**Background**
A toy brand that sells online wants a remote control soccer robot for children of six and up. It is a small footballer that drives over the floor, dribbles a ball, shoots, sings and lights its eyes. The brand's returns are mostly broken limbs and toys damaged in the parcel.

**Goals**
- 100,000 a year, at a factory cost of USD 7 or less without handset and ball.
- At least 0.3 m/s on a smooth floor, with turning on the spot.
- One hour of play at an average of 2.2 W from a 3.7 V nominal supply, and a recharge within 3 hours.
- Some life in the body when it starts, stops and dances.
- Arms that take a pose and hold it.
- It answers the handset whichever way it faces, with the handset 1 m up and 3 m away.

**Constraints**
- With the arms hanging: at most 165 mm tall, 145 mm wide and 90 mm deep. Mass at most 250 g.
- It works with the brand's existing 38 kHz infrared handset, its hollow ball (30 mm, up to 6 g) and a micro USB B charging lead.
- It survives a fall of 0.8 m onto a hard floor and sheds no small parts. A child who forces a limb must not break it.
- A jammed wheel must not overheat anything.
- EN 71-1 and EN IEC 62115 apply. The battery is reached only with a tool.
- Indoor use, on hard floors and short carpet.
- The maker is an injection moulder with hand assembly lines. It accepts one side slide in a mould at most, and its assemblers work with power screwdrivers and solvent cement.

**Design reasoning**

**What the floor and the child ask**

At the 250 g limit the toy weighs 2.5 N, and a 0.8 m fall brings 2 J. Rolling on short carpet may take a fifth of the weight, 0.5 N. The harder cases come from the child: lifting the toy by one hand, twisting an arm past its pose, holding a wheel. I want joints that slip before they break, and a drive that can stay jammed without harm.

The cost aim decides the number of motors. Steering needs two, one for each side, and I stop there. The arms are posed by hand and the shot comes from the drive. A kicking flap would hit harder, but it needs a third actuator in the space where the ball sits.

**Two legs with a ball between them**

Walking legs would need several driven joints, so the robot glides. A single wide base would be simplest, but it leaves no pocket for the ball. I use two separate leg pods, each with one driven wheel and a small roller ahead of it. Their flat inner faces stand 18.2 mm from the middle, so the 30 mm ball has 36.4 mm, and it rests against the pelvis with the toes on either side. A shot is a lunge of both wheels.

The tyres are 24 mm across on a track of 56.4 mm. The rollers sit 27.7 mm ahead on fixed axles, so they scrub sideways in a turn; I make them of acetal, which slides easily. Fins at toe and heel hang less than 2 mm above the floor and catch the toy after about 5 degrees of tilt.

**Getting 40:1 into a 25.6 mm pod**

At 0.3 m/s a 24 mm wheel turns at 239 rpm, while a small brushed motor runs near 12,000. A motor lying across the pod would take 18.6 mm of body and 7 mm of shaft, which is the whole width before any wall. It therefore lies along the pod, and a crown gear turns the drive through the right angle. A worm would do that too, but it locks when a child pushes the toy along, and its teeth take the push.

The stages are 8:24, 9:30 and 9:36, which makes 40:1. The wheel turns at 300 rpm, or 0.38 m/s. With 0.5 mN m from the motor and 70 % efficiency it gets 14 mN m, and 1.17 N at the tyre. The pair gives 2.3 N against the 0.5 N of carpet. Tyres with a friction of 0.8 slip at 2.0 N even if they carry all the weight, so a larger motor would gain nothing.

At the current limit the wheel torque is 28 mN m. On the output gear's 9 mm pitch radius that is 3.1 N, and over a 2.25 mm face with a form factor of 0.3 the tooth root sees about 9 MPa. Moulded acetal bears some 25 MPa in fatigue; the jolt of a seized wheel is still to be tested. The wheel overhangs its case, so the nearer axle hole takes 2.4 N when the wheel carries half the weight, and up to 4 N with traction and gear load. On 2 x 1.1 mm that is 1.8 MPa. Wear of the greased ABS hole isn't shown; if a life test widens it, it needs an acetal bush.

A jammed motor of 4.1 ohm (3.7 V at 0.9 A) would take 3.3 W. The bridge limits it to 0.51 A, about 1.1 W, and the controller cuts the drive after a second.

**Hips that give**

Rigid hips would be cheaper, but the figure would start and stop like a box. Each pod hangs on a hollow acetal spigot in two bearings of the pelvis, and a small coil spring centres it. The spring has 0.4 mm wire, a 3.6 mm mean diameter and 7 coils, hence 0.69 N/mm. Fitted 2.2 mm short, it pushes with 1.5 N at 11 mm from the axis: 17 mN m a side, 33 for both. I estimate the body above the hips at 137 g, with its centre 50 mm above them, so the hips hold up to about 5 m/s² and give in a harder start. But then the toy's weight would have to lie some 26 mm ahead of the axles, and the hips lie only 16.8 ahead, so it probably tips onto its fins first. The spring's preload must be lowered. Ribs stop the swing at 10 degrees each way.

**Arms that slip**

Each shoulder is a ball of two halves with a flanged peg trapped between chest and back. It swings all the way round and has no stop of its own, but an arm spread less than 35 degrees meets the helmet. The arm spreads 80 degrees, the elbow bends 70, and the wrist turns without end. Plain plastic friction would vary with every moulding and fade with wear, so each joint squeezes a 1 mm O-ring to 0.78 mm. An arm of about 12 g with its centre 30 mm out needs 3.5 mN m to stay up. I expect 20 to 50 mN m at the shoulder, still to be tested.

**Power, sound and signal**

An hour at 2.2 W asks for 2.2 Wh. Three AA cells would hold more, but at about 23 g each they would bring the toy to some 277 g. A lithium pouch cell of 0.75 Ah weighs about 17.5 g. It lies in a smooth-walled pocket of the chest, and a foam cushion behind it leaves room to swell. At 0.37 A it charges in two hours plus the taper.

The infrared receiver goes to the highest point, under a dark polycarbonate window in the crown. The window stands 2 mm proud, which lifts the receiver far enough to see over the helmet. A 28 mm speaker fires through 13 holes at the back of the head, and the eye lamps stand behind a smoked visor. The head is fixed, so its leads run straight down the neck. Motor leads pass through the bore of each hip spigot, where they barely move. Every lead to the main board has a loop in the torso and ends in a keyed plug.

**Moulds and the line**

At 100,000 a year every shell is injection moulded. ABS suits them: it is tough, glossy and takes tapping screws. Walls are 2.3 mm in head and body, 2.1 in the pods and 1.7 in the arms. Nearly everything splits into two halves that draw straight off their seam. The hip spigot needs a slide for its spring pocket, and the arm link a side core. Gears, hubs, tyres, rollers, spigots, hands and ear discs are the same on both sides, so one mould serves each. The tyre is a TPE ring stretched over a rib of its hub.

Snap fits would save labour, but they need undercuts, and screws keep the battery behind a tool. The price is 33 screws.

The drive is built first: pins, gears and motor go into the gear case lid, then the case and the wheel. Spigot, roller and drive go into the pod. Arms, head and hips are closed as units and laid into the chest with the cell. The back goes on, the leads are drawn out through a window in it and plugged into the main board, the cell last, and a panel with one screw covers the board. Service runs the same way: one screw opens the panel, and one more frees the board.

**Check against the brief**

- Height: met, 151 mm.
- Width: met, about 122 mm with straight hanging arms, and 127 with the hands turned to their widest.
- Depth: met, 81 mm from toe to heel fin.
- Mass: met by calculation, 226 g, but chips and plugs aren't modelled yet, so to be weighed.
- Speed: met by calculation, 0.38 m/s, and about 0.35 at 3.4 V.
- Turning on the spot: to be tested, because the rollers scrub.
- One hour at 2.2 W: met by calculation, to be tested. 0.75 Ah x 3.7 V is 2.78 Wh, and at four fifths of its capacity the cell still gives 2.22 Wh. A cell of 0.6 Ah would reach the hour only when new.
- Recharge: two hours plus taper, to be tested.
- Handset from every heading: line of sight met by calculation, range to be tested. That handset stands 16 degrees above level. The middle of the lens is 146.2 mm up and the helmet's edge 148.1 mm, 10 mm to its side, so the receiver sees over the helmet from 11 degrees all round. With crown and receiver 1 mm lower it would see only from 16 degrees, with nothing in hand, and at 15 degrees I estimate nine headings in ten. The range is open because the lens faces up and gets this signal 74 degrees off its axis.
- Life in the body: open until the hip springs are reworked.
- Held poses, the fall, the parcel and the jammed wheel: to be tested.
- Forced limbs: the shoulder swing slips, but spread, elbow and hip have stops, so to be tested; a stop that breaks needs a clutch. An arm also passes the helmet only when it is spread 35 degrees.
- Short carpet: to be tested. The tyres have the force, but the fins hang less than 2 mm above the floor and may drag; if so, they must be raised.
- 38 kHz receiver and micro USB B socket: both drawn in, to be tried with the brand's handset and lead.
- Ball: it fits. The shot is soft, since the ball leaves at little more than the toy's own speed. The brand must say if that will do.
- Toy standards: to be tested. The battery is behind screws.
- Mould slides: met, one each for spigot and arm link.
- Assembly: screws and solvent cement, but also press fits and soldering, which the maker must agree to.
- Cost: not costed, which must be done before release. Two motors, hand-posed arms, shared moulds and plain bearings serve it; the screw count works against it.

design.py (build123d, millimetres) builds the pieces and their assembly, and ends with product, the parts list, where each made piece names the folder of its shop programs. Its other words: bodies: what moves as one, the first standing still; joins: how the copies of a body hold; joints: a tree, each at 0 in the pose drawn; stops: copies that meet at the end of a range; couples: gears, screws, belts and cables; rolls: how it runs on the floor; springs: their two ends; cables: drawn only; order: each copy with the way it comes from, and how far; show: about six seconds of the product at work; along: threaded on before the wire is fixed; yearly: how many are made in a year; spec: the ratings, loads, sizes and flows of such a product; drives: what moves each axis; tools: tool points with their payload. Part 1 of 3:

FILE: design.py
"""Remote-controlled soccer robot toy: moulded shells on two motorised leg pods."""

import math
from functools import cache

from build123d import *

# Each half shell has its seam on Z = 0 and is drawn along Z; on head, torso, pelvis and pods Y is the height above the floor.

FRONT = OUTER = 1
REAR = INNER = -1
WALL, LIMB_WALL, POD_WALL = 2.3, 1.7, 2.1
RIB = 1.0
DRAFT = 0.75  # bosses and ribs
SHUT_DRAFT = 3  # windows and notches
PAST = 1.0  # skins run this far past the seam
FAR = 45  # beyond every shell
GAP = 0.1  # cemented joints
PLAY = 0.2  # moulded pegs in their bores
RECESS = 0.85  # shallow panels in the skin

# Tapping screws 2 x 8, and 2 x 16 in torso and pelvis, with two diameters or more of full thread in each boss
SCREW_D, SCREW_L, LONG_SCREW_L, SCREW_HEAD_D, SCREW_HEAD_H = 2, 8, 16, 3.8, 1.6
PILOT_D, PILOT_DEPTH, DEEPEST_PILOT, CLEAR_D = 1.6, 7.4, 16.5, 2.3
BOSS_D, SOCKET_D, SOCKET_DEPTH, WELL_D, TUBE_D, WELL_FLOOR = 4.0, 4.2, 1.0, 4.2, 6.2, 1.2
LUG_T, LUG_D = 2.4, 8

# Helmet rows: x, bottom, top, depth in front, fullness of the chin, depth behind
HEAD = [(0, 95.3, 147.6, 29.6, 3.5, 29.8), (6, 95.4, 147.4, 29, 3.5, 29.4), (11.7, 95.9, 146.3, 27.2, 3.5, 27.9), (16.7, 97.4, 144.1, 23.9, 3.3, 25.2),
        (20.8, 100, 140.9, 19.5, 3, 21.5), (23.9, 103.9, 136.6, 14.4, 2.6, 16.8), (25.9, 108.6, 131.4, 9.1, 2.2, 11.3), (26.9, 113.8, 125.6, 4.2, 2, 5.6)]
HEAD_BACK = 1.3  # the helmet's seam lies behind the torso's
CREST_HALF, CREST_H, CREST_FROM = 17.3, 1.3, 131
HEAD_SCREWS, HEAD_PEGS, HEAD_SEAT = [(19, 135.5), (-19, 135.5)], [(17, 101.8), (-17, 101.8)], -1.0
VISOR = [(0, 131.5), (7.8, 130.9), (15.3, 128.9), (20.4, 125.2), (22.5, 118.6), (22, 112), (19.2, 106.7), (13.6, 104.4), (6.8, 105.6), (0, 106.4)]
RIM_W, RIM_PROUD, VISOR_SUNK, FLANGE_W, FLANGE_T, VISOR_FOOT = 1.4, 0.3, 0.5, 0.8, 1.1, 13.2
CROWN = [(0, 20.3), (5, 18.8), (8.3, 14), (9.6, 7.5), (10, 0), (9.6, -8.5), (8.4, -16), (5, -21), (0, -22.5)]  # x and Z
CROWN_PROUD, VISOR_BEAD = 2.0, 1.5
EAR_Y, EAR_D, EAR_FLANGE_D, EAR_FLANGE_X, EAR_FACE_X, EAR_TIP_X = 117.3, 22.8, 24.4, 20.8, 28.6, 29.7
GRILLE_Y, GRILLE_PITCH, GRILLE_HOLE, SPEAKER_Z = 119.2, 5.2, 1.5, -21.4
NECK_HALF, NECK_FRONT, NECK_REAR, NECK_FLOOR, NECK_FLOOR_T, NECK_TOP = 16.8, 16, 10.8, 93.1, 1.8, 99.3
NECK_HOOK, LINTEL = (4.6, 7, 87.2), 2.7  # x, x and bottom; the deck's top bar lies between the hooks and the neck
THROAT = [(17.15, -2), (17, 4, 9), (15, 14.5, 12), (11, 20.4, 5), (0, 20.8)]  # x, Z, corner radius
EYE_X, EYE_BARS, EYE_SLOT = 10, [(0, 119), (-2.5, 116), (2.5, 116)], (3.6, 1.8)
EYES = [(s * (EYE_X + x), y) for x, y in EYE_BARS for s in (1, -1)]
GUIDE_WEB, GUIDE_T, GUIDE_PROUD, GUIDE_FEET = (-5, 5, 114.4, 120.6), 1.2, 0.6, [(-3.7, 119.4), (3.7, 119.4), (0, 115.4)]
MASK_SCREWS, MASK_Z, MASK_T, MASK_PAD, MASK_FACE = [(12.2, 134.4), (-12.2, 134.4)], 14, 1.2, 2.2, 19.5
EYE_BOARD, EYE_BOARD_Y, EYE_BOARD_Z, EYE_SCREWS = (33, 18), 117.5, 10.6, [(0, 5.5), (0, -5.5)]
RECEIVER, RECEIVER_LENS_R, RECEIVER_Y, RECEIVER_Z = (6, 7, 2.8), 2.1, 143.8, 0.6  # its lens stands in the top of the crown window and sees over the helmet
BOARD_T = 1.0

# Torso rows: height at the seam, half width, then height, depth and fullness of the chest and of the back
TORSO = [(94.7, 12, 94.2, 11, 2.6, 94.4, 8, 2.6), (94.5, 19, 92.6, 17.6, 2.8, 93.7, 12.6, 3.2), (93.3, 23.2, 89.5, 23, 2.9, 91.6, 14.8, 3.4),
         (88.5, 25.8, 84.5, 28, 2.9, 87, 15.6, 3.5), (81.5, 28.3, 78, 32, 2.7, 81, 15.8, 3.5), (73.5, 30.7, 71, 34.8, 2.6, 73.5, 15.7, 3.4),
         (67, 31, 64, 36.2, 2.4, 67, 15.3, 3.2), (62, 28.9, 58, 36.4, 2.4, 62, 14.8, 3.3), (58, 27.7, 52, 35.8, 2.3, 58, 13.9, 3.2),
         (54.5, 23.8, 47, 34.6, 2.4, 54.5, 12, 3.2), (51, 20, 43, 33.3, 2.3, 51, 9.5, 3)]
SHIELD_AT, SHIELD_SLANT, SHIELD_STEP = (13, 52.5), 54, 1.4  # the breastplate stands proud of the flanks
YOKE = [(0, 84.3), (15, 84.6, 9), (22.5, 91, 5), (23.5, 99)]
BUCKLE, BUCKLE_GROOVE = [(0, 53.8), (5.3, 53.8, 1.8), (7.6, 45)], 0.9
WAIST_Y, WAIST_KNEE, BIB_SLANT = 55.2, 20.5, 28.5
NECK_SCREWS, WAIST_SCREWS, TORSO_SEAT, CHEST_SEAT = [(10.5, 85.2), (-10.5, 85.2)], [(22.2, 66), (-22.2, 66)], -3.2, 6
CELL, CELL_Y, CELL_Z, CELL_PLAY, CELL_RIBS = (37, 25, 10), 70.2, 20, 0.3, (-16, -8, 0, 8, 16)
PAD, PAD_T, CUSHION_T, CUSHION_SQUEEZE = (34, 21), 1, 2, 0.5
BIB_HOOKS, BIB_HOOK_T, BIB_HOOK_Y, BIB_HOOK_Z, BIB_HOOK_L = CELL_RIBS[1:-1], 1.2, 49.6, 18, 3
PACK_BASE = [(0, 92), (15.6, 92, 3), (17.4, 60, 8), (14.6, 52, 4), (0, 52)]
PACK_FACE = [(0, 90.2), (13.4, 90.2, 2.4), (12, 61, 8), (11.2, 54, 2.6), (0, 54)]
DECK_Z, PACK_Z, PACK_WALL = -11.4, -22.5, 1.35
SWITCH_Y, USB_Y, LAMP_AT, SLIDER_POCKET = 83.8, 71.7, (8.6, 77.3), 2.3
PANEL_SCREW, BOARD_SCREW, BOARD_Y, BOARD_Z = (-9.6, 77.3), (9.3, 60.5), 72, -14.6
PLUGS = {"cell": (-8.4, -0.3), "head": (0, 5.6), "speaker": (9, -1.6), "left": (-3.2, -11.6), "right": (2.8, -11.6)}  # on the main board's inner side
EYE_PLUGS, PLUG_H = {"head": (-9, -5.4), "receiver": (8, 5)}, 4.3
MAIN_BOARD = [(0, 16.5), (12.6, 16.5, 1.5), (12.6, -13, 1.5), (10.6, -16, 1.5), (0, -16)]

# Pelvis rows: height, depth in front, depth behind
PELVIS = [(58, 30, 9.2), (48, 29.5, 9.2), (38, 28.4, 9.2), (29, 27, 9.1), (21.5, 24.9, 8.8), (16.5, 21, 8), (13.6, 15.5, 6.6), (12, 9.5, 4.8), (11, 4, 2.5)]
BELT_HALF, PELVIS_HALF = 26.6, 17.8
PELVIS_PROFILE = [(0, 12), (13, 12), (PELVIS_HALF, 13.6), (PELVIS_HALF, 48.5, 8.5), (30, 48.5), (30, 50.3), (22, 58.3), (0, 58.3)]
PELVIS_PANEL = {FRONT: [(0, 27.8), (8.8, 27.8, 3.5), (11, 7)], REAR: [(0, 25.8), (8.6, 25.8, 3.5), (9.4, 7)]}
PELVIS_FLANK = [(12.4, 7), (23, 7), (23, 36.9), (12.4, 30, 1)]
PELVIS_SCREWS, PELVIS_WELL, PELVIS_SEAT = [(15.3, 47.3), (-15.3, 47.3), (0, 18.6)], -1.6, 7.5

# Arms
SHOULDER_AT, SHOULDER_TILT, SHOULDER_R, SHOULDER_BASE, SHOULDER_BASE_R = (34.9, 84.4), 20, 12.8, -6.3, 11.6
PEG_D, PEG_FACE, PEG_FLANGE, PEG_END, PEG_FLANGE_D = 8, -6.95, -11.5, -13.8, 12
RING_CORD, RING_GLAND, RING_D = 1, 0.78, 5  # each joint of the arm holds by an O-ring, which the screws squeeze by 22 %
LINK_T, LINK_W, LINK_CAM_R, PIVOT_D, UPPER_ARM, SLOT_TOP = 7.4, 8.8, 10.3, 4.5, 19.5, 2.5
PIVOT_SEAT = -LINK_T / 2 - RING_GLAND
ELBOW_R, ELBOW_PEG_D, ELBOW_PEG_L = 4.5, 4, {INNER: 2, OUTER: 2.6}
# Forearm rows: distance from the elbow, half depth, height of the outer and the inner half, fullness
FOREARM = [(-5.2, 3, 7.6, 7, 4), (-3.9, 4.9, 8, 7.3, 3.6), (-1.3, 6.6, 8.6, 7.6, 3.2), (3.2, 8.3, 9.6, 8.3, 2.8), (9, 9.4, 10.7, 9, 2.6), (15, 9.8, 11.1, 9, 2.5),
    (21.5, 9.3, 11.1, 8.3, 2.5), (28.5, 8, 10.6, 7, 2.4)]
CUFF = [(-12, 24.4), (-6, 22.9), (0, 22.3), (4, 22.6), (7.4, 23.8), (9.8, 26.6), (13, 27.4)]
GUARD_EDGE, GUARD_STEP, GUARD_NICK = [(3.5, -32), (3.5, -7, 6), (14, 0), (14, -32)], 0.3, (-2.6, 2.6, -24.4, -22.8)
FOREARM_SCREW, FOREARM_SEAT, WRIST_WALL = (0, -12.8), -1.0, 19.2
GRIP, HAND_D, HAND_BORE, HAND_L, HAND_GAP, HAND_GAP_ANGLE, WRIST_D = 32.3, 16.5, 12, 15.2, 4.4, 30, 5.2
SPREAD_RANGE, ELBOW_RANGE, SPREAD_PAST_HEAD = 80, 70, 35  # the swing has no stop that a child could break
SWING, SPREAD, ELBOW = 10, 2, 34

# Leg pods; X runs from toe to heel. Rows round the seam: X, height, fullness of the outer half
POD = [(-47.7, 15, 2.3), (-46.2, 24, 2.1), (-42.6, 33.5, 2), (-35.3, 41.2, 2), (-25.3, 45.7, 1.9), (-14, 47.3, 1.9), (-2.7, 45.6, 1.9), (7.5, 40.9, 2),
    (17.7, 34.6, 2.2), (26.5, 27.3, 2.4),
       (32, 19, 2.7), (32.5, 11, 2.8), (27, 5.9, 2.9), (16, 5.1, 2.9), (2, 4.5, 2.8), (-12, 4.1, 2.8), (-26, 3.7, 2.8), (-38, 3.9, 2.7), (-45, 7.4, 2.6)]
POD_X, POD_APEX, POD_OUT, POD_IN, POD_EDGE = 28.7, (-8.5, 15.7), 15.1, 10.5, 7.2
THIGH_LINE = [(-54, 32.6), (-46, 32.6), (-38.5, 32.2), (-31, 28.2), (-24.5, 21.4), (-17.5, 15.1), (-8.5, 13), (2, 14.4), (11, 19), (18, 24.8), (25.5, 27.4), (33, 28), (40, 28)]
COVER_T, COVER_PEGS, BEAD_W, BEAD_H = 1.0, [(-27, 33), (13.5, 28)], 2, 0.45
FINS, FIN_D, FIN_T = [(-42.3, 6.7), (28.4, 7)], 10.2, 3.2
TOE_SCREW, CASE_LUGS, POD_SEAT = (-39.8, 12.6), [(-21, 38), (21.5, 14)], -0.9
ROLLER_AT, ROLLER_D, ROLLER_W, ROLLER_FACE = (-22.9, 4.5), 9, 4.4, 1.7

# Hips: a spigot is screwed to each pod and runs in two bearings of the pelvis, 12 apart. Its lever carries the centring spring
HIP_AT, HIP_RANGE, HIP_SCREWS, HIP_SEAT, HIP_PAD_Z = (-12, 28.5), 10, [(0, 4.4), (0, -4.4)], -9.6, -8.2
SPIGOT_D, SPIGOT_FLANGE_D, SPIGOT_NECK_D, SPIGOT_END_D, SPIGOT_BORE, SPIGOT_WALL = 14, 16.6, 8.6, 6.6, 4, 1.4
SPIGOT_FLANGE_X, SPIGOT_NECK_X, SPIGOT_THRUST_X, SPIGOT_END_X, HIP_RIB_X = 15.1, 8.7, 5.4, 3.2, (4, 5.2)  # from the middle of the pelvis
SPRING_D, SPRING_WIRE, SPRING_L, SPRING_FREE, SPRING_COILS, SPRING_R = 4, 0.4, 10, 12.2, 7, 11  # the pair holds 33 mN m and gives in a hard start
SPRING_X, SPRING_Y = (SPIGOT_FLANGE_X + SPIGOT_NECK_X) / 2, HIP_AT[1] + SPRING_R
LEVER_HALF, LEVER_TOP, LEVER_SLOT, LEVER_SLOT_FLOOR, BLADE_T = SPRING_L / 2 + SPIGOT_WALL, 13.4, 1.8, 6.8, 1.2

# Drive: 8:24, 9:30 and 9:36 make 40:1 and 0.38 m/s; a shot is a lunge of both wheels against the ball
MODULE, PINION_Z, CROWN_Z, SMALL_Z, MIDDLE_Z, OUTPUT_Z, SHIFT, BACKLASH = 0.5, 8, 24, 9, 30, 36, 0.35, 0.06
RATIO = CROWN_Z / PINION_Z * MIDDLE_Z / SMALL_Z * OUTPUT_Z / SMALL_Z
TYRE_D, TYRE_W, TYRE_Z, HUB_D, AXLE_D, AXLE_L, PIN_D = 24, 5, -0.5, 19, 2, 13, 1.5
TYRE_FREE_D = 23.4  # as moulded: stretched onto the hub, the tyre grows to TYRE_D
AXLE_AT, TRAIN_ANGLE, MOTOR_ANGLE = (4.8, TYRE_D / 2), 125, 202
MOTOR_D, MOTOR_FLATS, MOTOR_L, MOTOR_SHAFT, MOTOR_SHAFT_L, MOTOR_FACE = 15.5, 12, 18.6, 1.5, 7, 9.8
CASE_WALL, CASE_Z, CASE_LOW, CASE_HIGH, CASE_TUB, RUN = 1.1, 4.5, 7.4, 9.6, -2.9, 0.15  # RUN: play of the greased bores, and at each end of a gear
MOTOR_REAR = MOTOR_FACE + MOTOR_L + 0.25
CROWN_R, CROWN_BACK = 7.1, 3.7
MIDDLE_FACE, OUTPUT_FACE, DIMPLE_AT, DIMPLE = CASE_HIGH - 0.35, CASE_LOW - 0.3, (4.6, 0), 0.5
CASE_SCREWS, CASE_FOOT, CASE_DOWELS, DOWEL_D = [(-13.5, 13.5), (4.6, 31)], CASE_Z - PILOT_DEPTH, [(11.4, 24), (-26.3, 33.2)], 2
CROWN_PIN, MIDDLE_PIN = (-5, 16), (3.5, 8)  # start and length
CROWN_SEAT, MIDDLE_SEAT, PIN_FLOOR, PIN_PRESS = -5.8, 3.2, 0.6, 0.02
TYRE_GAP, BOSS_GAP = 0.8, 0.3

# Bought loudspeaker and power switch
SPEAKER_D = 28  # outside diameter
SPEAKER_H = 5  # depth over all
SPEAKER_RIM = 2  # width of the gasket on the rim
SPEAKER_RIM_H = 0.6  # gasket thickness
SPEAKER_TRAY = 2.6  # basket depth, rim to floor
SPEAKER_FLOOR = 22  # diameter of the basket's floor
SPEAKER_CUP = 13.5  # magnet cup diameter
SPEAKER_VENT = 2.2  # vents in the floor
SLIDE_SWITCH_L = 8.5  # body length along the travel
SLIDE_SWITCH_W = 3.7  # body width
SLIDE_SWITCH_H = 3.5  # body height, along the lever
SLIDE_SWITCH_TURN = 0  # 0: lever up from the board, 90: lever level with the board
SLIDE_SWITCH_MID = 1.75  # height of the body's middle above the board
SLIDE_SWITCH_LEVER = 3  # how far the lever stands out
SLIDE_SWITCH_LEVER_X = 2  # lever size along the travel
SLIDE_SWITCH_LEVER_Y = 1.5  # lever size across
SLIDE_SWITCH_TRAVEL = 2  # travel from one position to the next
SLIDE_SWITCH_WAYS = 2  # positions
SLIDE_SWITCH_PINS = [[-2.5, 0], [0, 0], [2.5, 0]]  # pins' places on the board, x and y
SLIDE_SWITCH_PEGS = []  # x of the frame's solder legs, if it has them
SLIDE_SWITCH_PIN = 0.6  # pin width


def toward(at, distance, angle):
    return at[0] + distance * math.cos(math.radians(angle)), at[1] + distance * math.sin(math.radians(angle))


MIDDLE_AT = toward(AXLE_AT, MODULE * (SMALL_Z + OUTPUT_Z) / 2, TRAIN_ANGLE)
CROWN_AT = toward(MIDDLE_AT, MODULE * (SMALL_Z + MIDDLE_Z) / 2, TRAIN_ANGLE)
ALONG_MOTOR = Location((*CROWN_AT, 0), (0, 0, MOTOR_ANGLE))


# ---------------------------------------------------------------- lofts, prisms and bosses


def slope(degrees):
    return math.tan(math.radians(degrees))


def ease(t):
    t = min(max(t, 0), 1)
    return t * t * (3 - 2 * t)


def blend(rows, steps, closed=False):
    """More rows, steps to each interval, on a cubic spline through the given ones."""
    n, columns = len(rows), []
    for p in zip(*rows):
        d = [0.0] * n
        for i in list(range(n)) * 20:
            if closed or 0 < i < n - 1:
                d[i] = (3 * (p[(i + 1) % n] - p[i - 1]) - d[i - 1] - d[(i + 1) % n]) / 4
            else:
                j = 1 if i == 0 else n - 2
                d[i] = (3 * (p[j] - p[i]) * (j - i) - d[j]) / 2
        spots = [(k // steps, (k // steps + 1) % n, k % steps / steps) for k in range(n * steps if closed else (n - 1) * steps + 1)]
        columns.append([p[i] + (p[j] - p[i]) * ease(t) + t * (1 - t) * ((1 - t) * d[i] - t * d[j]) for i, j, t in spots])
    return list(zip(*columns))


def arch(first, last, depth, count, lean=0.03):
    """A half section as (across from -1 to 1, height over the seam). Fullness runs from first to last: 2 is an ellipse, 4 nearly square."""
    points = []
    for k in range(count + 1):
        c, s, n = -math.cos(math.pi * k / count), abs(math.sin(math.pi * k / count)), first + (last - first) * ease(2 * k / count - 0.5)
        r = (abs(c) ** n + s**n) ** (-1 / n)
        points.append((c * r * (1 - lean * s * r), (depth + PAST) * s * r - PAST))
    return points


def skin(sections, inset=0.0, relief=None, closed=False):
    """The solid through sections of points, moved in by inset and raised where relief says."""
    grid = [[Vector(p) for p in section] for section in sections]
    rows, count, moved = len(grid), len(grid[0]), []
    centre = sum((p for section in grid for p in section), Vector()) / (rows * count)

    def normal(i, j):
        a, b = ((j - 1) % count, (j + 1) % count) if closed else (max(j - 1, 0), min(j + 1, count - 1))
        return (grid[i][b] - grid[i][a]).cross(grid[min(i + 1, rows - 1)][j] - grid[max(i - 1, 0)][j]).normalized()

    out = math.copysign(1, normal(rows // 2, count // 2).dot(grid[rows // 2][count // 2] - centre))
    for i, section in enumerate(grid):
        points = [p + normal(i, j) * out * ((relief(p) if relief else 0) - inset) for j, p in enumerate(section)]
        if i in (0, rows - 1):  # the ends stay flat
            across = (section[count // 3] - section[0]).cross(section[2 * count // 3] - section[0]).normalized()
            level = sum(p.dot(across) for p in points) / count
            points = [p + across * (level - p.dot(across)) for p in points]
        moved.append(points)
    if not relief:
        curves = [Edge.make_spline(points, periodic=closed, parameters=list(range(count + closed))) for points in moved]
        return Solid.make_loft([Wire([c] if closed else [c, Edge.make_line(c @ 1, c @ 0)]) for c in curves])
    surface = Face.make_surface_from_array_of_points(moved, tol=0.02, min_deg=3)  # a loft would ripple beside a step
    first, last, left, right = (surface.edges().sort_by_distance(p)[0] for p in (moved[0][count // 2], moved[-1][count // 2], moved[rows // 2][0], moved[rows // 2][-1]))
    ends = [Face(Wire([e, Edge.make_line(e @ 1, e @ 0)])) for e in (first, last)]
    return Solid(Shell([surface, Face.make_surface_from_curves(left, right.reversed()), *ends]))


def beyond(side, level=0.0):
    """All that lies on one side of a plane square to Z."""
    return Solid.make_box(400, 400, 100, Plane((-200, -200, level if side > 0 else level - 100)))


def both_sides(half):
    """A symmetric outline from its right half."""
    return [p for p in half if p[0]] + [(-p[0], *p[1:]) for p in half[::-1] if p[0]]


def symmetric_curve(half):
    return half + [(-x, y) for x, y in half[-2:0:-1]]


def outline(points, z, grow=0.0, smooth=False):
    """A closed wire at height z through corners (x, y, radius), or a spline through points, grown outward."""
    corners = [Vector(*p[:2], z) for p in (blend(points, 3, closed=True) if smooth else points)]
    turn = math.copysign(1, sum(a.cross(b).Z for a, b in zip(corners, corners[1:] + corners[:1])))
    spans = []
    for i, p in enumerate(corners):
        a, b = (p - corners[i - 1]).normalized(), (corners[(i + 1) % len(corners)] - p).normalized()
        p += Vector(a.Y + b.Y, -a.X - b.X) * (turn * grow / (1 + a.dot(b)))
        if smooth or len(points[i]) < 3:
            spans.append([p])
            continue
        radius, half = max(points[i][2] + grow * turn * math.copysign(1, a.cross(b).Z), 0.2), math.acos(a.dot(b)) / 2
        spans.append([p - a * radius * math.tan(half), p + (b - a).normalized() * radius * (1 / math.cos(half) - 1), p + b * radius * math.tan(half)])
    if smooth:
        return Wire([Edge.make_spline([s[0] for s in spans], periodic=True, parameters=list(range(len(spans) + 1)))])
    edges = []
    for span, following in zip(spans, spans[1:] + spans[:1]):
        edges += [Edge.make_three_point_arc(*span)] if len(span) == 3 else []
        edges.append(Edge.make_line(span[-1], following[0]))
    return Wire(edges)


def prism(points, start, end, draft=DRAFT, grow=0.0, smooth=False):
    """An outline drawn from start to end along Z, widening by the draft."""
    return Solid.make_loft([outline(points, start, grow, smooth), outline(points, end, grow + abs(end - start) * slope(draft), smooth)], ruled=True)


def box(x0, x1, y0, y1, radius=None):
    return [(*p, radius) if radius else p for p in ((x0, y0), (x1, y0), (x1, y1), (x0, y1))]


def pin(at, d, start, end, draft=DRAFT):
    """A round boss or hole along Z, d across at its start, widening by the draft."""
    plane, length = Plane((*at, start), x_dir=(0, -1, 0), z_dir=(0, 0, end - start)), abs(end - start)
    return Solid.make_cone(d / 2, d / 2 + length * slope(draft), length, plane) if draft else Solid.make_cylinder(d / 2, length, plane)


def rod_x(d, start, end, y=0.0):
    return Solid.make_cylinder(d / 2, abs(end - start), Plane((min(start, end), y, 0), x_dir=(0, 1, 0), z_dir=(1, 0, 0)))


def ring_bore(d, start, step, end):
    """A bore along X for a peg d across, widened from start to step for its friction ring."""
    gland, r = d / 2 + RING_GLAND, (d + PLAY) / 2
    return Solid.revolve(Face(Wire.make_polygon([(start, 0), (start, gland), (step, gland), (step + 0.1, r), (end, r), (end, 0)])), 360, Axis.X)


def upright(points, bottom, top, draft=0.0, grow=0.0, smooth=False):
    """A prism along Y whose outline is given in x and Z."""
    return prism(points, -bottom, -top, draft, grow, smooth).rotate(Axis.X, 90)


def crosswise(points):
    """A prism along X whose outline is given in Z and Y."""
    return prism(points, -FAR, FAR, 0).rotate(Axis.Y, -90)


def with_mirror(shapes):
    return [*shapes, *(s.mirror(Plane.YZ) for s in shapes)]


# Screws come from -Z: a pilot boss of the one half enters the socket of a screw tube of the other, and they meet at the seat.


def bosses(screws, seat):
    return [pin(at, BOSS_D, seat, FAR) for at in screws]


def boss_tips(screws, seat):
    return [pin(at, BOSS_D, seat, 0) for at in screws]


def pilots(screws, seat, depth=PILOT_DEPTH, d=PILOT_D):
    return [pin(at, d, seat, seat + depth, -0.6) for at in screws]


def cored_pilots(screws, seat, room):
    """Pilots that run on to the wall, so that their bosses leave no sink in the skin."""
    wall = lambda at: max(p.Z for p, _ in room.find_intersection_points(Axis((*at, 0), (0, 0, 1))))
    return [pilots([at], seat, min(round(wall(at) - seat, 1), DEEPEST_PILOT))[0] for at in screws]


def sleeves(screws, seat, root=0.0):
    """They reach past the seam to the short bosses of a deep shell."""
    return [pin(at, TUBE_D, seat + SOCKET_DEPTH, root) for at in screws]


def sleeve_bores(screws, seat, end):
    return [pin(at, SOCKET_D, seat, seat + SOCKET_DEPTH, 8) + pin(at, CLEAR_D, end, seat, 0.5) for at in screws]


def lead_in(at, d, mouth, depth):
    return pin(at, d, mouth + depth, mouth, 40)


def tubes(screws, mouth):
    return [pin(at, TUBE_D, mouth, -FAR) for at in screws]


def sockets(screws, seat, mouth):
    return [pin(at, SOCKET_D, seat, mouth + 0.5, 1.2) for at in screws]


def wells(screws, seat):
    return [pin(at, WELL_D, seat - WELL_FLOOR, -FAR) + pin(at, CLEAR_D, seat, seat - WELL_FLOOR, 0) for at in screws]


# ---------------------------------------------------------------- head


def head_sections(side):
    rows = blend([(-r[0], *r[1:]) for r in HEAD[:0:-1]] + HEAD, 7)
    return [[(x, (low + top) / 2 + c * (top - low) / 2, side * h) for c, h in (arch(chin, 1.9, front, 24, 0.01) if side == FRONT else arch(2.25, 2.2, rear, 24, 0.015))]
            for x, low, top, front, chin, rear in rows]


def crest(p):
    return CREST_H * ease((CREST_HALF - abs(p.X)) / 2.4) * ease((p.Y - CREST_FROM) / 11)


@cache
def head(side, inset=0.0):
    return skin(head_sections(side), inset, crest)


@cache
def head_top(inset):
    """The skin over the top of the head, across the seam."""
    return skin([a[13:-1] + b[-2:12:-1] for a, b in zip(head_sections(FRONT), head_sections(REAR)) if abs(a[0][0]) < 14], inset, crest)


def visor_prism(grow, draft):
    middle = 20
    return prism(symmetric_curve(VISOR), 8, 34, draft, grow - (middle - 8) * slope(draft), smooth=True)


def crown_prism(grow, draft=-1.5, bottom=134.2):
    middle = 144
    return upright(symmetric_curve(CROWN), bottom, 153, draft, grow - (middle - bottom) * slope(draft), smooth=True)


def neck_prism(depth, grow, bottom, top):
    with BuildPart() as neck:
        with BuildSketch(Plane.XZ.offset(-bottom)):
            Ellipse(NECK_HALF + grow, depth + grow)
        extrude(amount=bottom - top)
    return neck.part


def head_notches():
    """Openings in the seam for the crown window and the ears."""
    ridge = upright([(20, -13), (EAR_FACE_X - 1.4, -13), (EAR_FACE_X - 0.6, 0), (EAR_FACE_X - 1.4, 13), (20, 13)], EAR_Y - 13, EAR_Y + 13)
    return [crown_prism(GAP, bottom=133.9), *with_mirror([rod_x(EAR_D + 2 * GAP, EAR_FLANGE_X + 1, EAR_FACE_X, EAR_Y) & ridge])]


@cache
def helmet_front_skin():
    with BuildPart() as helmet:
        add(head(FRONT) - beyond(REAR))
        add(head(FRONT, -RIM_PROUD) & visor_prism(VISOR_BEAD, -1))  # bead round the visor
    return helmet.part


@cache
def helmet_front_room():
    with BuildPart() as room:
        add(head(FRONT, WALL))
        add(bosses(HEAD_SCREWS + HEAD_PEGS, HEAD_SEAT) + bosses(MASK_SCREWS, MASK_Z), mode=Mode.SUBTRACT)
    return room.part


def helmet_front_holes():
    return [*cored_pilots(HEAD_SCREWS + HEAD_PEGS, HEAD_SEAT, head(FRONT, WALL)), *pilots(MASK_SCREWS, MASK_Z, SCREW_L - MASK_PAD + 0.6), *head_notches(), neck_prism(NECK_FRONT, GAP, 88, NECK_TOP + GAP)]


def visor_opening():
    return visor_prism(GAP, 2)


def make_helmet_front():
    with BuildPart() as helmet:
        add(helmet_front_skin())
        add(helmet_front_room(), mode=Mode.SUBTRACT)
        add(boss_tips(HEAD_SCREWS + HEAD_PEGS, HEAD_SEAT))
        add(helmet_front_holes(), mode=Mode.SUBTRACT)
        add(visor_opening(), mode=Mode.SUBTRACT)
    return helmet.part


def lug(at, root, face=0.0):
    """A tongue on the seam with a sleeve: a torso screw clamps it between its socket in the back and its boss in the chest."""
    r = LUG_D / 2
    way = math.copysign(r, at[1] - root[0][1])
    with BuildPart() as tongue:
        add(prism([*root, (at[0] + r, at[1] - way / 2), (at[0] + r, at[1] + way, r - 0.3), (at[0] - r, at[1] + way, r - 0.3)], face, face - LUG_T, 0))
        add([*sleeves([at], face + CHEST_SEAT, face), pin(at, BOSS_D, face + TORSO_SEAT, face - LUG_T)])
    return tongue.part


def lug_bores(screws, face=0.0):
    return sleeve_bores(screws, face + CHEST_SEAT, face + TORSO_SEAT)


def neck_lugs():
    """Rooted in the neck's floor and in its fins."""
    return with_mirror([lug(NECK_SCREWS[0], [(x, NECK_FLOOR + NECK_FLOOR_T - 0.3) for x in (4.9, 14.8)], HEAD_BACK)])


def neck_hooks():
    """Fins under the neck brace the lugs; the tails of two reach through the deck and take a push on the head."""
    deck = DECK_Z + HEAD_BACK
    fin = prism(box(*NECK_HOOK, NECK_FLOOR + 0.8), 0, deck + WALL + 0.4, -DRAFT)
    gusset = prism(box(12.8, 14.3, 89.2, NECK_FLOOR + 0.8), 0, -4.4, -DRAFT)
    return with_mirror([fin + prism(box(*NECK_HOOK, NECK_FLOOR - LINTEL), 0, deck, -DRAFT), gusset])


@cache
def helmet_rear_skin():
    with BuildPart() as helmet:
        add(head(REAR))
        add(neck_prism(NECK_REAR, 0, 88, 103) & prism(box(-20, 20, NECK_FLOOR, 104), PAST, -20, -1))
        add(beyond(FRONT), mode=Mode.SUBTRACT)
        add(neck_hooks())
        add(neck_lugs())
    return helmet.part


@cache
def helmet_rear_room():
    speaker = (0, GRILLE_Y)
    with BuildPart() as seat:
        add(pin(speaker, SPEAKER_D + 2.4, SPEAKER_Z + 1.5, -FAR))
        add([pin(speaker, SPEAKER_D + 0.3, SPEAKER_Z, 0), pin(speaker, SPEAKER_D - 3.4, -FAR, 0)], mode=Mode.SUBTRACT)
    with BuildPart() as room:
        add(head(REAR, WALL))
        add(neck_prism(NECK_REAR, -WALL, 88, 103) & prism(box(-20, 20, NECK_FLOOR + NECK_FLOOR_T, 104), 0.5, -20, -1))
        add([seat.part, *tubes(HEAD_SCREWS + HEAD_PEGS, 0)], mode=Mode.SUBTRACT)
        ear_stop = prism(box(EAR_FLANGE_X - GAP - RIB, EAR_FLANGE_X - GAP, EAR_Y - 5, EAR_Y + 5), 0, -FAR, 0.5)
        add(with_mirror([ear_stop.moved(Pos(-0.1, 0, -2))]), mode=Mode.SUBTRACT)
    return room.part


def helmet_rear_holes():
    wire_way = prism(box(-4, 4, NECK_FLOOR - 1, NECK_FLOOR + NECK_FLOOR_T + 0.7), -6, 0.5, SHUT_DRAFT)
    return [*sockets(HEAD_SCREWS + HEAD_PEGS, HEAD_SEAT, 0), *pilots(HEAD_PEGS, HEAD_SEAT, -7.2, 3.2), *head_notches(), wire_way, *lug_bores(NECK_SCREWS, HEAD_BACK)]


def helmet_rear_windows():
    spots = [(0, 0)] + [(GRILLE_PITCH, 90 * k) for k in range(4)] + [(2 * GRILLE_PITCH, 45 * k) for k in range(8)]
    grille = [pin(toward((0, GRILLE_Y), r, angle), GRILLE_HOLE + 0.4 * (r == 0), SPEAKER_Z - 1.5, -32) for r, angle in spots]
    return [*wells(HEAD_SCREWS, HEAD_SEAT), *grille]


def make_helmet_rear():
    with BuildPart() as helmet:
        add(helmet_rear_skin())
        add(helmet_rear_room(), mode=Mode.SUBTRACT)
        add(helmet_rear_holes(), mode=Mode.SUBTRACT)
        add(helmet_rear_windows(), mode=Mode.SUBTRACT)
    return helmet.part


@cache
def visor_skin():
    with BuildPart() as visor:
        add(head(FRONT, WALL + GAP) & visor_prism(FLANGE_W, -2))  # flange behind the helmet
        add(head(FRONT, VISOR_SUNK) & visor_prism(-RIM_W - GAP, -1))
        add(beyond(REAR, VISOR_FOOT), mode=Mode.SUBTRACT)
    return visor.part


def make_visor():
    with BuildPart() as visor:
        add(visor_skin())
        add(head(FRONT, WALL + GAP + FLANGE_T), mode=Mode.SUBTRACT)
    return visor.part


@cache
def visor_rim_skin():
    return head(FRONT, -RIM_PROUD) & visor_prism(0, 2)


def visor_rim_back():
    return [head(FRONT, WALL), beyond(REAR, VISOR_FOOT + 1.6)]


def make_visor_rim():
    with BuildPart() as rim:
        add(visor_rim_skin())
        for behind in (visor_prism(-RIM_W, -1), *visor_rim_back()):
            add(behind, mode=Mode.SUBTRACT)
    return rim.part


@cache
def crown_window_skin():
    with BuildPart() as crown:
        add((head_top(WALL + 2 * GAP) & crown_prism(FLANGE_W)) - beyond(REAR, -19.5))  # flange under the helmet
        add(head_top(-CROWN_PROUD) & crown_prism(0))
    return crown.part


@cache
def crown_window_room():
    half, seat = RECEIVER[1] / 2 + GAP, RECEIVER_Y + RECEIVER[2]
    with BuildPart() as clip:  # two notched ribs hold the receiver, with its lens between them
        x = RECEIVER_LENS_R + GAP
        add(with_mirror([upright(box(x, x + RIB, RECEIVER_Z - half - RIB, RECEIVER_Z + half + RIB), seat - 0.9, 152, 0.5)]))
        add(upright(box(-5, 5, RECEIVER_Z - half, RECEIVER_Z + half), seat, RECEIVER_Y, 1), mode=Mode.SUBTRACT)
    with BuildPart() as room:
        add(head_top(WALL + 2 * GAP + FLANGE_T) + (head_top(WALL - CROWN_PROUD) & crown_prism(-1.6, -3)))
        add(clip.part, mode=Mode.SUBTRACT)
    return room.part


def make_crown_window():
    with BuildPart() as crown:
        add(crown_window_skin())
        add(crown_window_room(), mode=Mode.SUBTRACT)
    return crown.part


def make_ear():
    r, face, tip = EAR_D / 2, EAR_FACE_X - EAR_FLANGE_X, EAR_TIP_X - EAR_FLANGE_X
    with BuildPart() as ear:
        with BuildSketch(Plane.XZ):  # a bevelled rim, a ring and a dish with a button
            with BuildLine():
                Polyline((0, tip - 2.6), (5, tip - 2), (7.6, tip - 2), (r - 1.6, face - 2.6), (r - 1.4, 0), (EAR_FLANGE_D / 2, 0), (EAR_FLANGE_D / 2, 1.1), (r, 1.1),
                    (r - 0.1, face - 1.7),
                         (9.1, face), (8.4, face), (7.9, tip - 0.1), (7.5, tip), (5.4, tip))
                ThreePointArc((5.4, tip), (3.2, tip - 0.8), (1, tip - 1.2))
                Polyline((1, tip - 1.2), (0.7, tip - 0.7), (0, tip - 0.7), (0, tip - 2.6))
            make_face()
        revolve(axis=Axis.Z)
        with BuildSketch(Plane.XY.offset(tip - 0.5)):  # a curved groove before and behind the dish
            for start in (-35, 145):
                SlotArc(Edge.make_circle(6.4, start_angle=start, end_angle=start + 70), 1.1)
        extrude(amount=2, mode=Mode.SUBTRACT)
    return ear.part


def throat_prism(grow):
    return upright(both_sides(THROAT), 87.6, 100, 0, grow)


@cache
def collar_skin():
    ring = neck_prism(NECK_FRONT, 0, 88, 103) & prism(box(-20, 20, 87, NECK_TOP), -PAST, 20, -1)
    with BuildPart() as collar:
        add((chest(RECESS + 0.1) & throat_prism(-GAP)) - beyond(REAR))
        add((ring - beyond(REAR)).moved(Pos(0, 0, -HEAD_BACK)))
    return collar.part


@cache
def collar_room():
    with BuildPart() as room:
        add(chest(RECESS + 1.4))
        add(neck_prism(NECK_FRONT, -1.3, 87, 104).moved(Pos(0, 0, -HEAD_BACK)))
        add(prism(box(-34, 34, 40, NECK_FLOOR + 0.7), 0, -2, SHUT_DRAFT))
    return room.part


def make_collar():
    with BuildPart() as collar:
        add(collar_skin())
        add(collar_room(), mode=Mode.SUBTRACT)
    return collar.part


def eye_bar(x, y, end, grow):
    """The shape of one bar of an eye, which widens toward its lamp."""
    return prism(box(x - EYE_SLOT[0] / 2, x + EYE_SLOT[0] / 2, y - EYE_SLOT[1] / 2, y + EYE_SLOT[1] / 2, 0.75), end, MASK_Z - MASK_T, DRAFT, grow)


def eye_channels():
    return [eye_bar(x, y, MASK_FACE, 0) for x, y in EYES]


def make_light_mask():
    """Carries the eye board, and keeps the six bars of the light guides dark from each other."""
    back = MASK_Z - MASK_T
    plate = [(6, 130.5), (9.6, 137, 2), (14.8, 137, 2), (16.2, 112.5, 2), (3.4, 109, 2)]
    posts = [(x, EYE_BOARD_Y + y) for x, y in EYE_SCREWS]
    with BuildPart() as mask:
        add(prism(both_sides(plate), back, MASK_Z, 0))
        with BuildSketch(Plane.XY.offset(back)):
            with Locations(*EYES):
                RectangleRounded(EYE_SLOT[0] + 2.2, EYE_SLOT[1] + 2.2, 1.2)
        extrude(amount=MASK_FACE - back, taper=1)
        add([pin(at, BOSS_D + 0.2, EYE_BOARD_Z, back) for at in posts])
        add([pin(at, BOSS_D + 0.2, MASK_FACE - 1, back) for at in posts] + [pin(at, BOSS_D + 0.2, MASK_Z - MASK_PAD, back) for at in MASK_SCREWS])
        add(eye_channels(), mode=Mode.SUBTRACT)
        add(pilots(posts, EYE_BOARD_Z, 8) + [pin(at, CLEAR_D, MASK_Z - MASK_PAD, MASK_Z, 0) for at in MASK_SCREWS], mode=Mode.SUBTRACT)
    return mask.part


def make_light_guide():
    """Three clear bars lead the light of an eye's lamps to frosted tips, which stand proud of the mask and glow to all sides. Its feet stand on the board."""
    front = MASK_Z - MASK_T
    with BuildPart() as guide:
        add([eye_bar(x, y, MASK_FACE + GUIDE_PROUD, -GAP) for x, y in EYE_BARS])
        fillet(guide.edges().group_by(Axis.Z)[-1], 0.5)
        add(prism(box(*GUIDE_WEB, 1), front - GUIDE_T, front, -1))
        add([pin(at, 1.2, EYE_BOARD_Z, front - GUIDE_T) for at in GUIDE_FEET])
    return guide.part


def make_eye_board():
    with BuildPart() as board:
        with BuildSketch():
            RectangleRounded(*EYE_BOARD, 1.5)
            with Locations(*EYE_SCREWS):
                Circle(1.1, mode=Mode.SUBTRACT)
        extrude(amount=BOARD_T)
    return board.part


# ---------------------------------------------------------------- torso


def shield(p):
    outside = (abs(p.X) - SHIELD_AT[0]) * math.sin(math.radians(SHIELD_SLANT)) - (p.Y - SHIELD_AT[1]) * math.cos(math.radians(SHIELD_SLANT))
    return SHIELD_STEP * (0.35 - ease(outside / 3 + 0.3)) * ease((p.Z - 8) / 14) * ease((86 - p.Y) / 12)


@cache
def chest(inset=0.0):
    sag = lambda y: 1 + 1.6 * ease((y - TORSO[-1][0]) / 4) * ease((72 - y) / 10)  # the flanks leave the seam level
    fall = lambda y, t: math.copysign(abs(t) ** sag(y), t)
    return skin([[(c * half, y + (tip - y) * fall(y, h / depth), h) for c, h in arch(n, n, depth, 72)] for y, half, tip, depth, n, *_ in blend(TORSO, 5)], inset, shield)


@cache
def back(inset=0.0):
    return skin([[(c * half, y + (tip - y) * h / depth, -h) for c, h in arch(n, n, depth, 28, 0.02)] for y, half, _, _, _, tip, depth, n in blend(TORSO, 3)], inset)


def waist(level, way):
    """All above (1) or below (-1) the waist line, which falls to the bib in front."""
    knee = level - WAIST_KNEE * slope(1)
    line = [(-FAR, level - FAR * slope(1)), (0, level), (WAIST_KNEE, knee, 10), (FAR, knee - (FAR - WAIST_KNEE) * slope(BIB_SLANT))]
    return crosswise([*line, (FAR, level + way * 20), (-FAR, level + way * 20)])


def at_shoulders(shapes):
    return with_mirror([s.moved(Location((*SHOULDER_AT, 0), (0, 0, SHOULDER_TILT))) for s in shapes])


def shoulder_pads(side):
    """Flat faces inside the wall for the flanges of the shoulder pegs."""
    return at_shoulders([prism(box(PEG_FLANGE + PLAY, -8.6, -7, 7), 0, side * FAR, 0.5)])


def shoulder_bores():
    return at_shoulders([ring_bore(PEG_D, PEG_FLANGE - 0.5, PEG_FLANGE + PLAY + 1.3 * RING_CORD, SHOULDER_BASE)])


@cache
def chest_skin():
    buckle = both_sides(BUCKLE)
    with BuildPart() as panels:
        add(prism(both_sides(YOKE), 30, 8, -5))
        add(prism(buckle, 30, 40, SHUT_DRAFT) - prism(buckle, 30, 40, -SHUT_DRAFT, 0.5 - BUCKLE_GROOVE))
        add(chest(RECESS), mode=Mode.SUBTRACT)
    with BuildPart() as shell:
        add(chest() - beyond(REAR))
        add(panels.part, mode=Mode.SUBTRACT)
    return shell.part


def bib_hooks():
    """They pass through the front of the pelvis and wedge under its top wall."""
    jaw, tip, top = WAIST_Y - WALL - BIB_HOOK_Z * slope(1), BIB_HOOK_Z - BIB_HOOK_L, CELL_Y - CELL[1] / 2 - CELL_PLAY - RIB / 2
    profile = crosswise([(tip, BIB_HOOK_Y), (tip, jaw - 0.5), (tip + 1, jaw - 0.03), (BIB_HOOK_Z + 0.3, jaw), (BIB_HOOK_Z + 0.3, top), (FAR, top), (FAR, BIB_HOOK_Y - FAR * slope(0.5))])
    return [profile & prism(box(x - BIB_HOOK_T / 2, x + BIB_HOOK_T / 2, 40, 60), tip - 1, FAR, 0.5) for x in BIB_HOOKS]


def cell_pocket():
    """Smooth walls on the cell's four sides, with a notch for its leads, and a ribbed bed."""
    x, y, mouth = CELL[0] / 2 + CELL_PLAY, CELL[1] / 2 + CELL_PLAY, CELL_Z - CELL[2] + 0.5
    inside = box(-x, x, CELL_Y - y, CELL_Y + y, 0.4)
    with BuildPart() as pocket:
        add(prism(inside, mouth, FAR, 0.5, RIB))
        add(with_mirror([prism(box(x + RIB / 2, WAIST_SCREWS[0][0], WAIST_SCREWS[0][1] - 1.3, WAIST_SCREWS[0][1] + 1.3), mouth, FAR, 0.5)]))  # ties to the waist bosses
        add([prism(inside, mouth, FAR, -0.5), prism(box(x - 1, x + 2, CELL_Y + 6.5, CELL_Y + 11), CELL_Z - 2, mouth, SHUT_DRAFT)], mode=Mode.SUBTRACT)
        add([prism(box(at - RIB / 2, at + RIB / 2, CELL_Y - y - RIB / 2, CELL_Y + y + RIB / 2), CELL_Z + PAD_T, FAR, 0.5) for at in CELL_RIBS])
    return pocket.part

@cache
def chest_room():
    with BuildPart() as room:
        add(chest(WALL))
        add(bosses(NECK_SCREWS + WAIST_SCREWS, CHEST_SEAT) + shoulder_pads(FRONT), mode=Mode.SUBTRACT)
        add([cell_pocket(), *bib_hooks()], mode=Mode.SUBTRACT)
    return room.part


def chest_holes():
    return [*cored_pilots(NECK_SCREWS + WAIST_SCREWS, CHEST_SEAT, chest(WALL)), *shoulder_bores(), throat_prism(0), waist(WAIST_Y, -1) - bib_hooks()]


def make_chest():
    with BuildPart() as shell:
        add(chest_skin())
        add(chest_room(), mode=Mode.SUBTRACT)
        add(chest_holes(), mode=Mode.SUBTRACT)
    return shell.part


def pack(inset=0.0):
    return Solid.make_loft([outline(both_sides(PACK_BASE), DECK_Z, -inset), outline(both_sides(PACK_FACE), PACK_Z + inset, -inset)], ruled=True)


@cache
def back_skin():
    with BuildPart() as shell:
        add(back() - beyond(FRONT))
        add(prism(both_sides(PACK_BASE), DECK_Z, -FAR, 1, 0.15), mode=Mode.SUBTRACT)  # deck under the back panel
        add([pin(at, BOSS_D + 0.2, BOARD_Z, DECK_Z + 0.5) for at in (PANEL_SCREW, BOARD_SCREW)])
    return shell.part


@cache
def back_room():
    with BuildPart() as room:
        add(back(WALL))
        add(prism(both_sides(PACK_BASE), DECK_Z + WALL, -FAR, 1, WALL), mode=Mode.SUBTRACT)
        add(tubes(NECK_SCREWS + WAIST_SCREWS, -LUG_T - GAP) + shoulder_pads(REAR), mode=Mode.SUBTRACT)
        add([pin(at, BOSS_D + 0.2, BOARD_Z + SCREW_L + 0.6, -FAR) for at in (PANEL_SCREW, BOARD_SCREW)], mode=Mode.SUBTRACT)  # cover the screws' tips
    return room.part


def neck_notch():
    """The neck rests on the top of the deck."""
    return neck_prism(NECK_REAR + HEAD_BACK, 0.45, NECK_FLOOR - 2.4, 100) - prism(box(-15, 15, 88, NECK_FLOOR), DECK_Z + WALL, -20)


def cell_ribs():
    """They hold the cell on its bed through a foam cushion, which lets it swell by a tenth."""
    return with_mirror([prism(box(13.2, 14.8, CELL_Y - 5.7, CELL_Y + 6.8, 0.7), CELL_Z - CELL[2] - CUSHION_T + CUSHION_SQUEEZE, DECK_Z + WALL - 0.5, 0.5)])


def back_holes():
    screws = NECK_SCREWS + WAIST_SCREWS
    waist_way = upright(both_sides([(22.4, 1), (21.6, -4.6, 8), (18.4, -8.4, 6), (12, -8.6)]), WAIST_Y - 1, WAIST_Y + 3)  # blunts the inner edge
    return [*sockets(screws, TORSO_SEAT, -LUG_T), *shoulder_bores(), neck_notch(), waist_way, waist(WAIST_Y, -1)]


def back_windows():
    plugs = [(11.5, 80.8, 1), (-5.8, 80.8, 1), (-5.8, 73.5, 1), (-12.5, 73.5, 1), (-12.5, 58.5, 1), (5.5, 58.5, 1), (5.5, 64.3, 1), (11.5, 64.3, 1)]
    x0, x1, low = NECK_HOOK
    hooks = with_mirror([prism(box(x0 - 0.15, x1 + 0.15, low - 0.15, NECK_FLOOR - LINTEL), DECK_Z + WALL + 0.3, DECK_Z - 1, SHUT_DRAFT)])
    return [*wells(NECK_SCREWS + WAIST_SCREWS, TORSO_SEAT), prism(plugs, DECK_Z + WALL + 0.5, DECK_Z - 1, SHUT_DRAFT), *hooks, *pilots([PANEL_SCREW, BOARD_SCREW], BOARD_Z - BOARD_T, SCREW_L + 0.6)]


def make_back():
    with BuildPart() as shell:
        add(back_skin())
        add(back_room(), mode=Mode.SUBTRACT)
        add(cell_ribs())
        add(back_holes(), mode=Mode.SUBTRACT)
        add(back_windows(), mode=Mode.SUBTRACT)
    return shell.part


@cache
def back_panel_skin():
    with BuildPart() as panel:
        add(pack())
        fillet(panel.faces().sort_by(Axis.Z)[0].edges(), 1.2)
        add(prism(box(-6.2, 6.2, 66, 95, 1.5), PACK_Z + 0.2, PACK_Z - 1, SHUT_DRAFT), mode=Mode.SUBTRACT)  # field of the switch and socket
    return panel.part


@cache
def back_panel_room():
    with BuildPart() as room:
        add(pack(PACK_WALL))
        add(pin(PANEL_SCREW, TUBE_D - 0.2, BOARD_Z - BOARD_T, -FAR), mode=Mode.SUBTRACT)  # clamps the board
    return room.part


def back_panel_windows():
    inside, seat = PACK_Z + PACK_WALL + 0.3, BOARD_Z - BOARD_T
    switch = prism(box(-5, 5, SWITCH_Y - 2.5, SWITCH_Y + 2.5, 2.3), inside, -30, SHUT_DRAFT)
    socket = prism(box(-4.2, 4.2, USB_Y - 1.8, USB_Y + 1.8, 1.2), inside, -30, SHUT_DRAFT)
    return [switch, socket, pin(LAMP_AT, 1.5, inside, -30), *wells([PANEL_SCREW], seat)]


def make_back_panel():
    with BuildPart() as panel:
        add(back_panel_skin())
        add(back_panel_room(), mode=Mode.SUBTRACT)
        add(back_panel_windows(), mode=Mode.SUBTRACT)
    return panel.part


def make_slider():
    """The knob that rides on the lever of the power switch; its plate keeps it behind the panel."""
    with BuildPart() as slider:
        with BuildSketch():
            RectangleRounded(13, 6, 1)
        extrude(amount=1.0)
        with BuildSketch(Plane.XY.offset(1.0)):
            RectangleRounded(7, 4.3, 2)
        extrude(amount=2.7, taper=2)
        with BuildSketch(Plane.XY.offset(3.4)):
            with GridLocations(1.3, 0, 4, 1):
                Rectangle(0.5, 6)
        extrude(amount=1, mode=Mode.SUBTRACT)
        with BuildSketch():
            Rectangle(SLIDE_SWITCH_LEVER_X + 0.12, SLIDE_SWITCH_LEVER_Y + 0.12)
        extrude(amount=SLIDER_POCKET, mode=Mode.SUBTRACT)
    return slider.part


def on_board(at):
    """From the torso's x and height to the main board, whose top faces the rear."""
    return -at[0], at[1] - BOARD_Y


def make_main_board():
    with BuildPart() as board:
        add(prism(both_sides(MAIN_BOARD), 0, BOARD_T, 0))
        with Locations(on_board(PANEL_SCREW), on_board(BOARD_SCREW)):
            Cylinder(1.1, 4 * BOARD_T, mode=Mode.SUBTRACT)
        with Locations(*[(x, SWITCH_Y - BOARD_Y + y) for x, y in SLIDE_SWITCH_PINS]):
            Cylinder(0.45, 4 * BOARD_T, mode=Mode.SUBTRACT)
    return board.part


# ---------------------------------------------------------------- pelvis


@cache
def pelvis_loft(side, inset=0.0):
    rows = [(y, front if side == FRONT else rear) for y, front, rear in blend(PELVIS, 2)]
    return skin([[(c * BELT_HALF, y, side * h) for c, h in arch(3, 3, depth, 28, 0.02)] for y, depth in rows], inset)


def pelvis(side, inset=0.0):
    with BuildPart() as body:
        add(pelvis_loft(side, inset) & prism(both_sides(PELVIS_PROFILE), -side * 2, side * 35, -DRAFT, -inset))
        add(waist(WAIST_Y - inset, 1), mode=Mode.SUBTRACT)
    return body.part


def waist_lugs():
    return with_mirror([lug(WAIST_SCREWS[0], [(11, WAIST_Y - 1), (19.6, WAIST_Y - 1)])])


@cache
def pelvis_skin(side):
    with BuildPart() as shell:
        add(pelvis(side) - beyond(-side))
        if side == FRONT:
            panel, flank = prism(both_sides(PELVIS_PANEL[side]), 16, 30, 17, -3.1), prism(PELVIS_FLANK, 3.5, 32, 3, -0.6)
        else:
            panel, flank = (prism(edge, -3.5, -10, 28, -2.7) for edge in (both_sides(PELVIS_PANEL[side]), PELVIS_FLANK))
        for recess in (panel, *with_mirror([flank])):
            add(recess - pelvis_loft(side, RECESS), mode=Mode.SUBTRACT)
        if side == REAR:
            add(waist_lugs())
            add(with_mirror([prism(box(12.2, 14.2, WAIST_Y - 1, WAIST_Y + 2.4), -0.5, -8.3, -DRAFT)]))  # keys into the back
    return shell.part


def hip_bearing(d):
    """A bearing across the pelvis for a journal d across, open toward the seam."""
    (depth, y), r = (-HIP_AT[0], HIP_AT[1]), (d + RUN) / 2
    mouth, end = r + (depth + 1) * slope(DRAFT), r * (1 - slope(DRAFT))
    return crosswise([(-1, y - mouth), (depth + r, y - end, end), (depth + r, y + end, end), (-1, y + mouth)])


def hip_stop(side, reach):
    """A rib that the spigot's lever meets flat at the end of its swing."""
    face = toward((-HIP_AT[0], HIP_AT[1]), LEVER_HALF, 90 - side * (90 + HIP_RANGE))
    low, high = (toward(face, r, 90 - side * HIP_RANGE) for r in (8, 16))
    rib = prism(box(SPIGOT_NECK_X, reach, SPRING_Y - 0.6, SPRING_Y + 0.6), face[0], side * FAR, 0.5)
    return rib & crosswise([low, high, (side * FAR, high[1]), (side * FAR, low[1])])


def hip_fittings(side):
    """The inner bearing or the tongue that closes it, and the blade on which the spring bears, with a pip that enters it."""
    depth, y = -HIP_AT[0], HIP_AT[1]
    r, tip = (SPIGOT_END_D + RUN) / 2, depth + side * SPRING_L / 2
    if side == FRONT:
        rib = prism(box(*HIP_RIB_X, 10, y + r + 3.5), depth - r + 0.3, FAR, 0.5) - hip_bearing(SPIGOT_END_D)
    else:
        rib = prism(box(*HIP_RIB_X, y - r, y + r), depth - r, -FAR, 0.5)
    blade = prism(box(SPRING_X - BLADE_T / 2, SPRING_X + BLADE_T / 2, SPRING_Y - SPRING_D / 2 - 0.8, SPRING_Y + SPRING_D / 2), tip, side * FAR, 0.5)
    return [rib, blade + pin((SPRING_X, SPRING_Y), BLADE_T - 0.15, tip - side * 2.4, tip, 0.5)]


@cache
def pelvis_room(side):
    with BuildPart() as room:
        add(pelvis(side, WALL))
        if side == FRONT:  # the wall gives way to the upper sleeves, and their bosses are tied to it
            x, y = PELVIS_SCREWS[0]
            add([pin(at, TUBE_D + 0.3, PELVIS_SEAT + SOCKET_DEPTH + PLAY, -0.5) for at in PELVIS_SCREWS[:2]])
            tie = prism(box(0, 3.5, -1.1, 1.1), PELVIS_SEAT + SOCKET_DEPTH + 2 * PLAY, FAR, 0.5).moved(Location((x, y, 0), (0, 0, -33)))
            add(with_mirror([tie]), mode=Mode.SUBTRACT)
        add(bosses(PELVIS_SCREWS, PELVIS_SEAT) if side == FRONT else tubes(PELVIS_SCREWS, PELVIS_SEAT + SOCKET_DEPTH), mode=Mode.SUBTRACT)
        add(with_mirror([*hip_fittings(side), hip_stop(side, PELVIS_HALF - 1)]), mode=Mode.SUBTRACT)
    return room.part


def pelvis_stubs():
    """What the rear half has past the seam: screw sleeves, spring blades, stops, and the tongues that close the hip bearings."""
    r = (SPIGOT_D + RUN) / 2
    tongue = prism(box(PELVIS_HALF - WALL + 0.05, PELVIS_HALF - 0.1, HIP_AT[1] - r, HIP_AT[1] + r), 0, -HIP_AT[0] - r, -DRAFT)
    fittings = [shape - beyond(REAR) for shape in (*hip_fittings(REAR), hip_stop(REAR, SPIGOT_FLANGE_X))]
    return [*sleeves(PELVIS_SCREWS, PELVIS_SEAT), *with_mirror([tongue, *fittings])]


def pelvis_holes(side):
    wire_way = prism(box(-5, 5, WAIST_Y - 3, WAIST_Y + 1), side * 4, -side * 0.5, SHUT_DRAFT)
    if side == REAR:
        return [wire_way, *sleeve_bores(PELVIS_SCREWS, PELVIS_SEAT, PELVIS_WELL), *lug_bores(WAIST_SCREWS)]
    bearing = hip_bearing(SPIGOT_D) & prism(box(PELVIS_HALF - WALL - 1, 22, 0, WAIST_Y), -2, FAR, 0)
    return [wire_way, *cored_pilots(PELVIS_SCREWS, PELVIS_SEAT, pelvis_loft(FRONT, WALL)), *with_mirror([bearing])]


def pelvis_windows(side):
    """In front, slots behind the bib for its hooks."""
    if side == REAR:
        return wells(PELVIS_SCREWS, PELVIS_WELL)
    half = BIB_HOOK_T / 2 + PLAY
    return [prism(box(x - half, x + half, BIB_HOOK_Y, WAIST_Y + 1), BIB_HOOK_Z, 32, SHUT_DRAFT) for x in BIB_HOOKS]


def make_pelvis_front():
    with BuildPart() as shell:
        add(pelvis_skin(FRONT))
        add(pelvis_room(FRONT), mode=Mode.SUBTRACT)
        add(pelvis_holes(FRONT), mode=Mode.SUBTRACT)
        add(pelvis_windows(FRONT), mode=Mode.SUBTRACT)
    return shell.part


def make_pelvis_rear():
    with BuildPart() as shell:
        add(pelvis_skin(REAR))
        add(pelvis_room(REAR), mode=Mode.SUBTRACT)
        add(pelvis_stubs())
        add(pelvis_holes(REAR), mode=Mode.SUBTRACT)
        add(pelvis_windows(REAR), mode=Mode.SUBTRACT)
    return shell.part


# ---------------------------------------------------------------- arms: the left ones, with X along the shoulder's axis


def shoulder_ball(side, inset=0.0):
    r, base = SHOULDER_R - inset, SHOULDER_BASE + inset
    with BuildPart() as ball:
        with BuildSketch():
            with BuildLine():
                dome = CenterArc((0, 0), r, 0, 90)
                waist_line = TangentArc(dome @ 1, (base - 0.5, SHOULDER_BASE_R - inset), tangent=(-1, 0))
                Polyline(waist_line @ 1, (base - 0.5, 0), (r, 0))
            make_face()
        revolve(axis=Axis.X, revolution_arc=side * 180)
        split(bisect_by=Plane((base, 0, 0), z_dir=(1, 0, -side * slope(1))))
    return ball.part


@cache
def shoulder_skin(side):
    r, flange, root = PEG_D / 2, PEG_FLANGE_D / 2, SHOULDER_BASE + 0.5
    with BuildPart() as ball:
        add(shoulder_ball(side))
        with BuildSketch():  # the peg in the torso's wall, with thrust collar and flange
            Polygon((PEG_END - 0.15, 0), (root, 0), (root, r + 1.5), (PEG_FACE, r + 1.5), (PEG_FACE, r), (PEG_FLANGE, r), (PEG_FLANGE - 0.1, flange), (PEG_END + 0.1, flange), align=None)
        revolve(axis=Axis.X, revolution_arc=side * 180)
    return ball.part
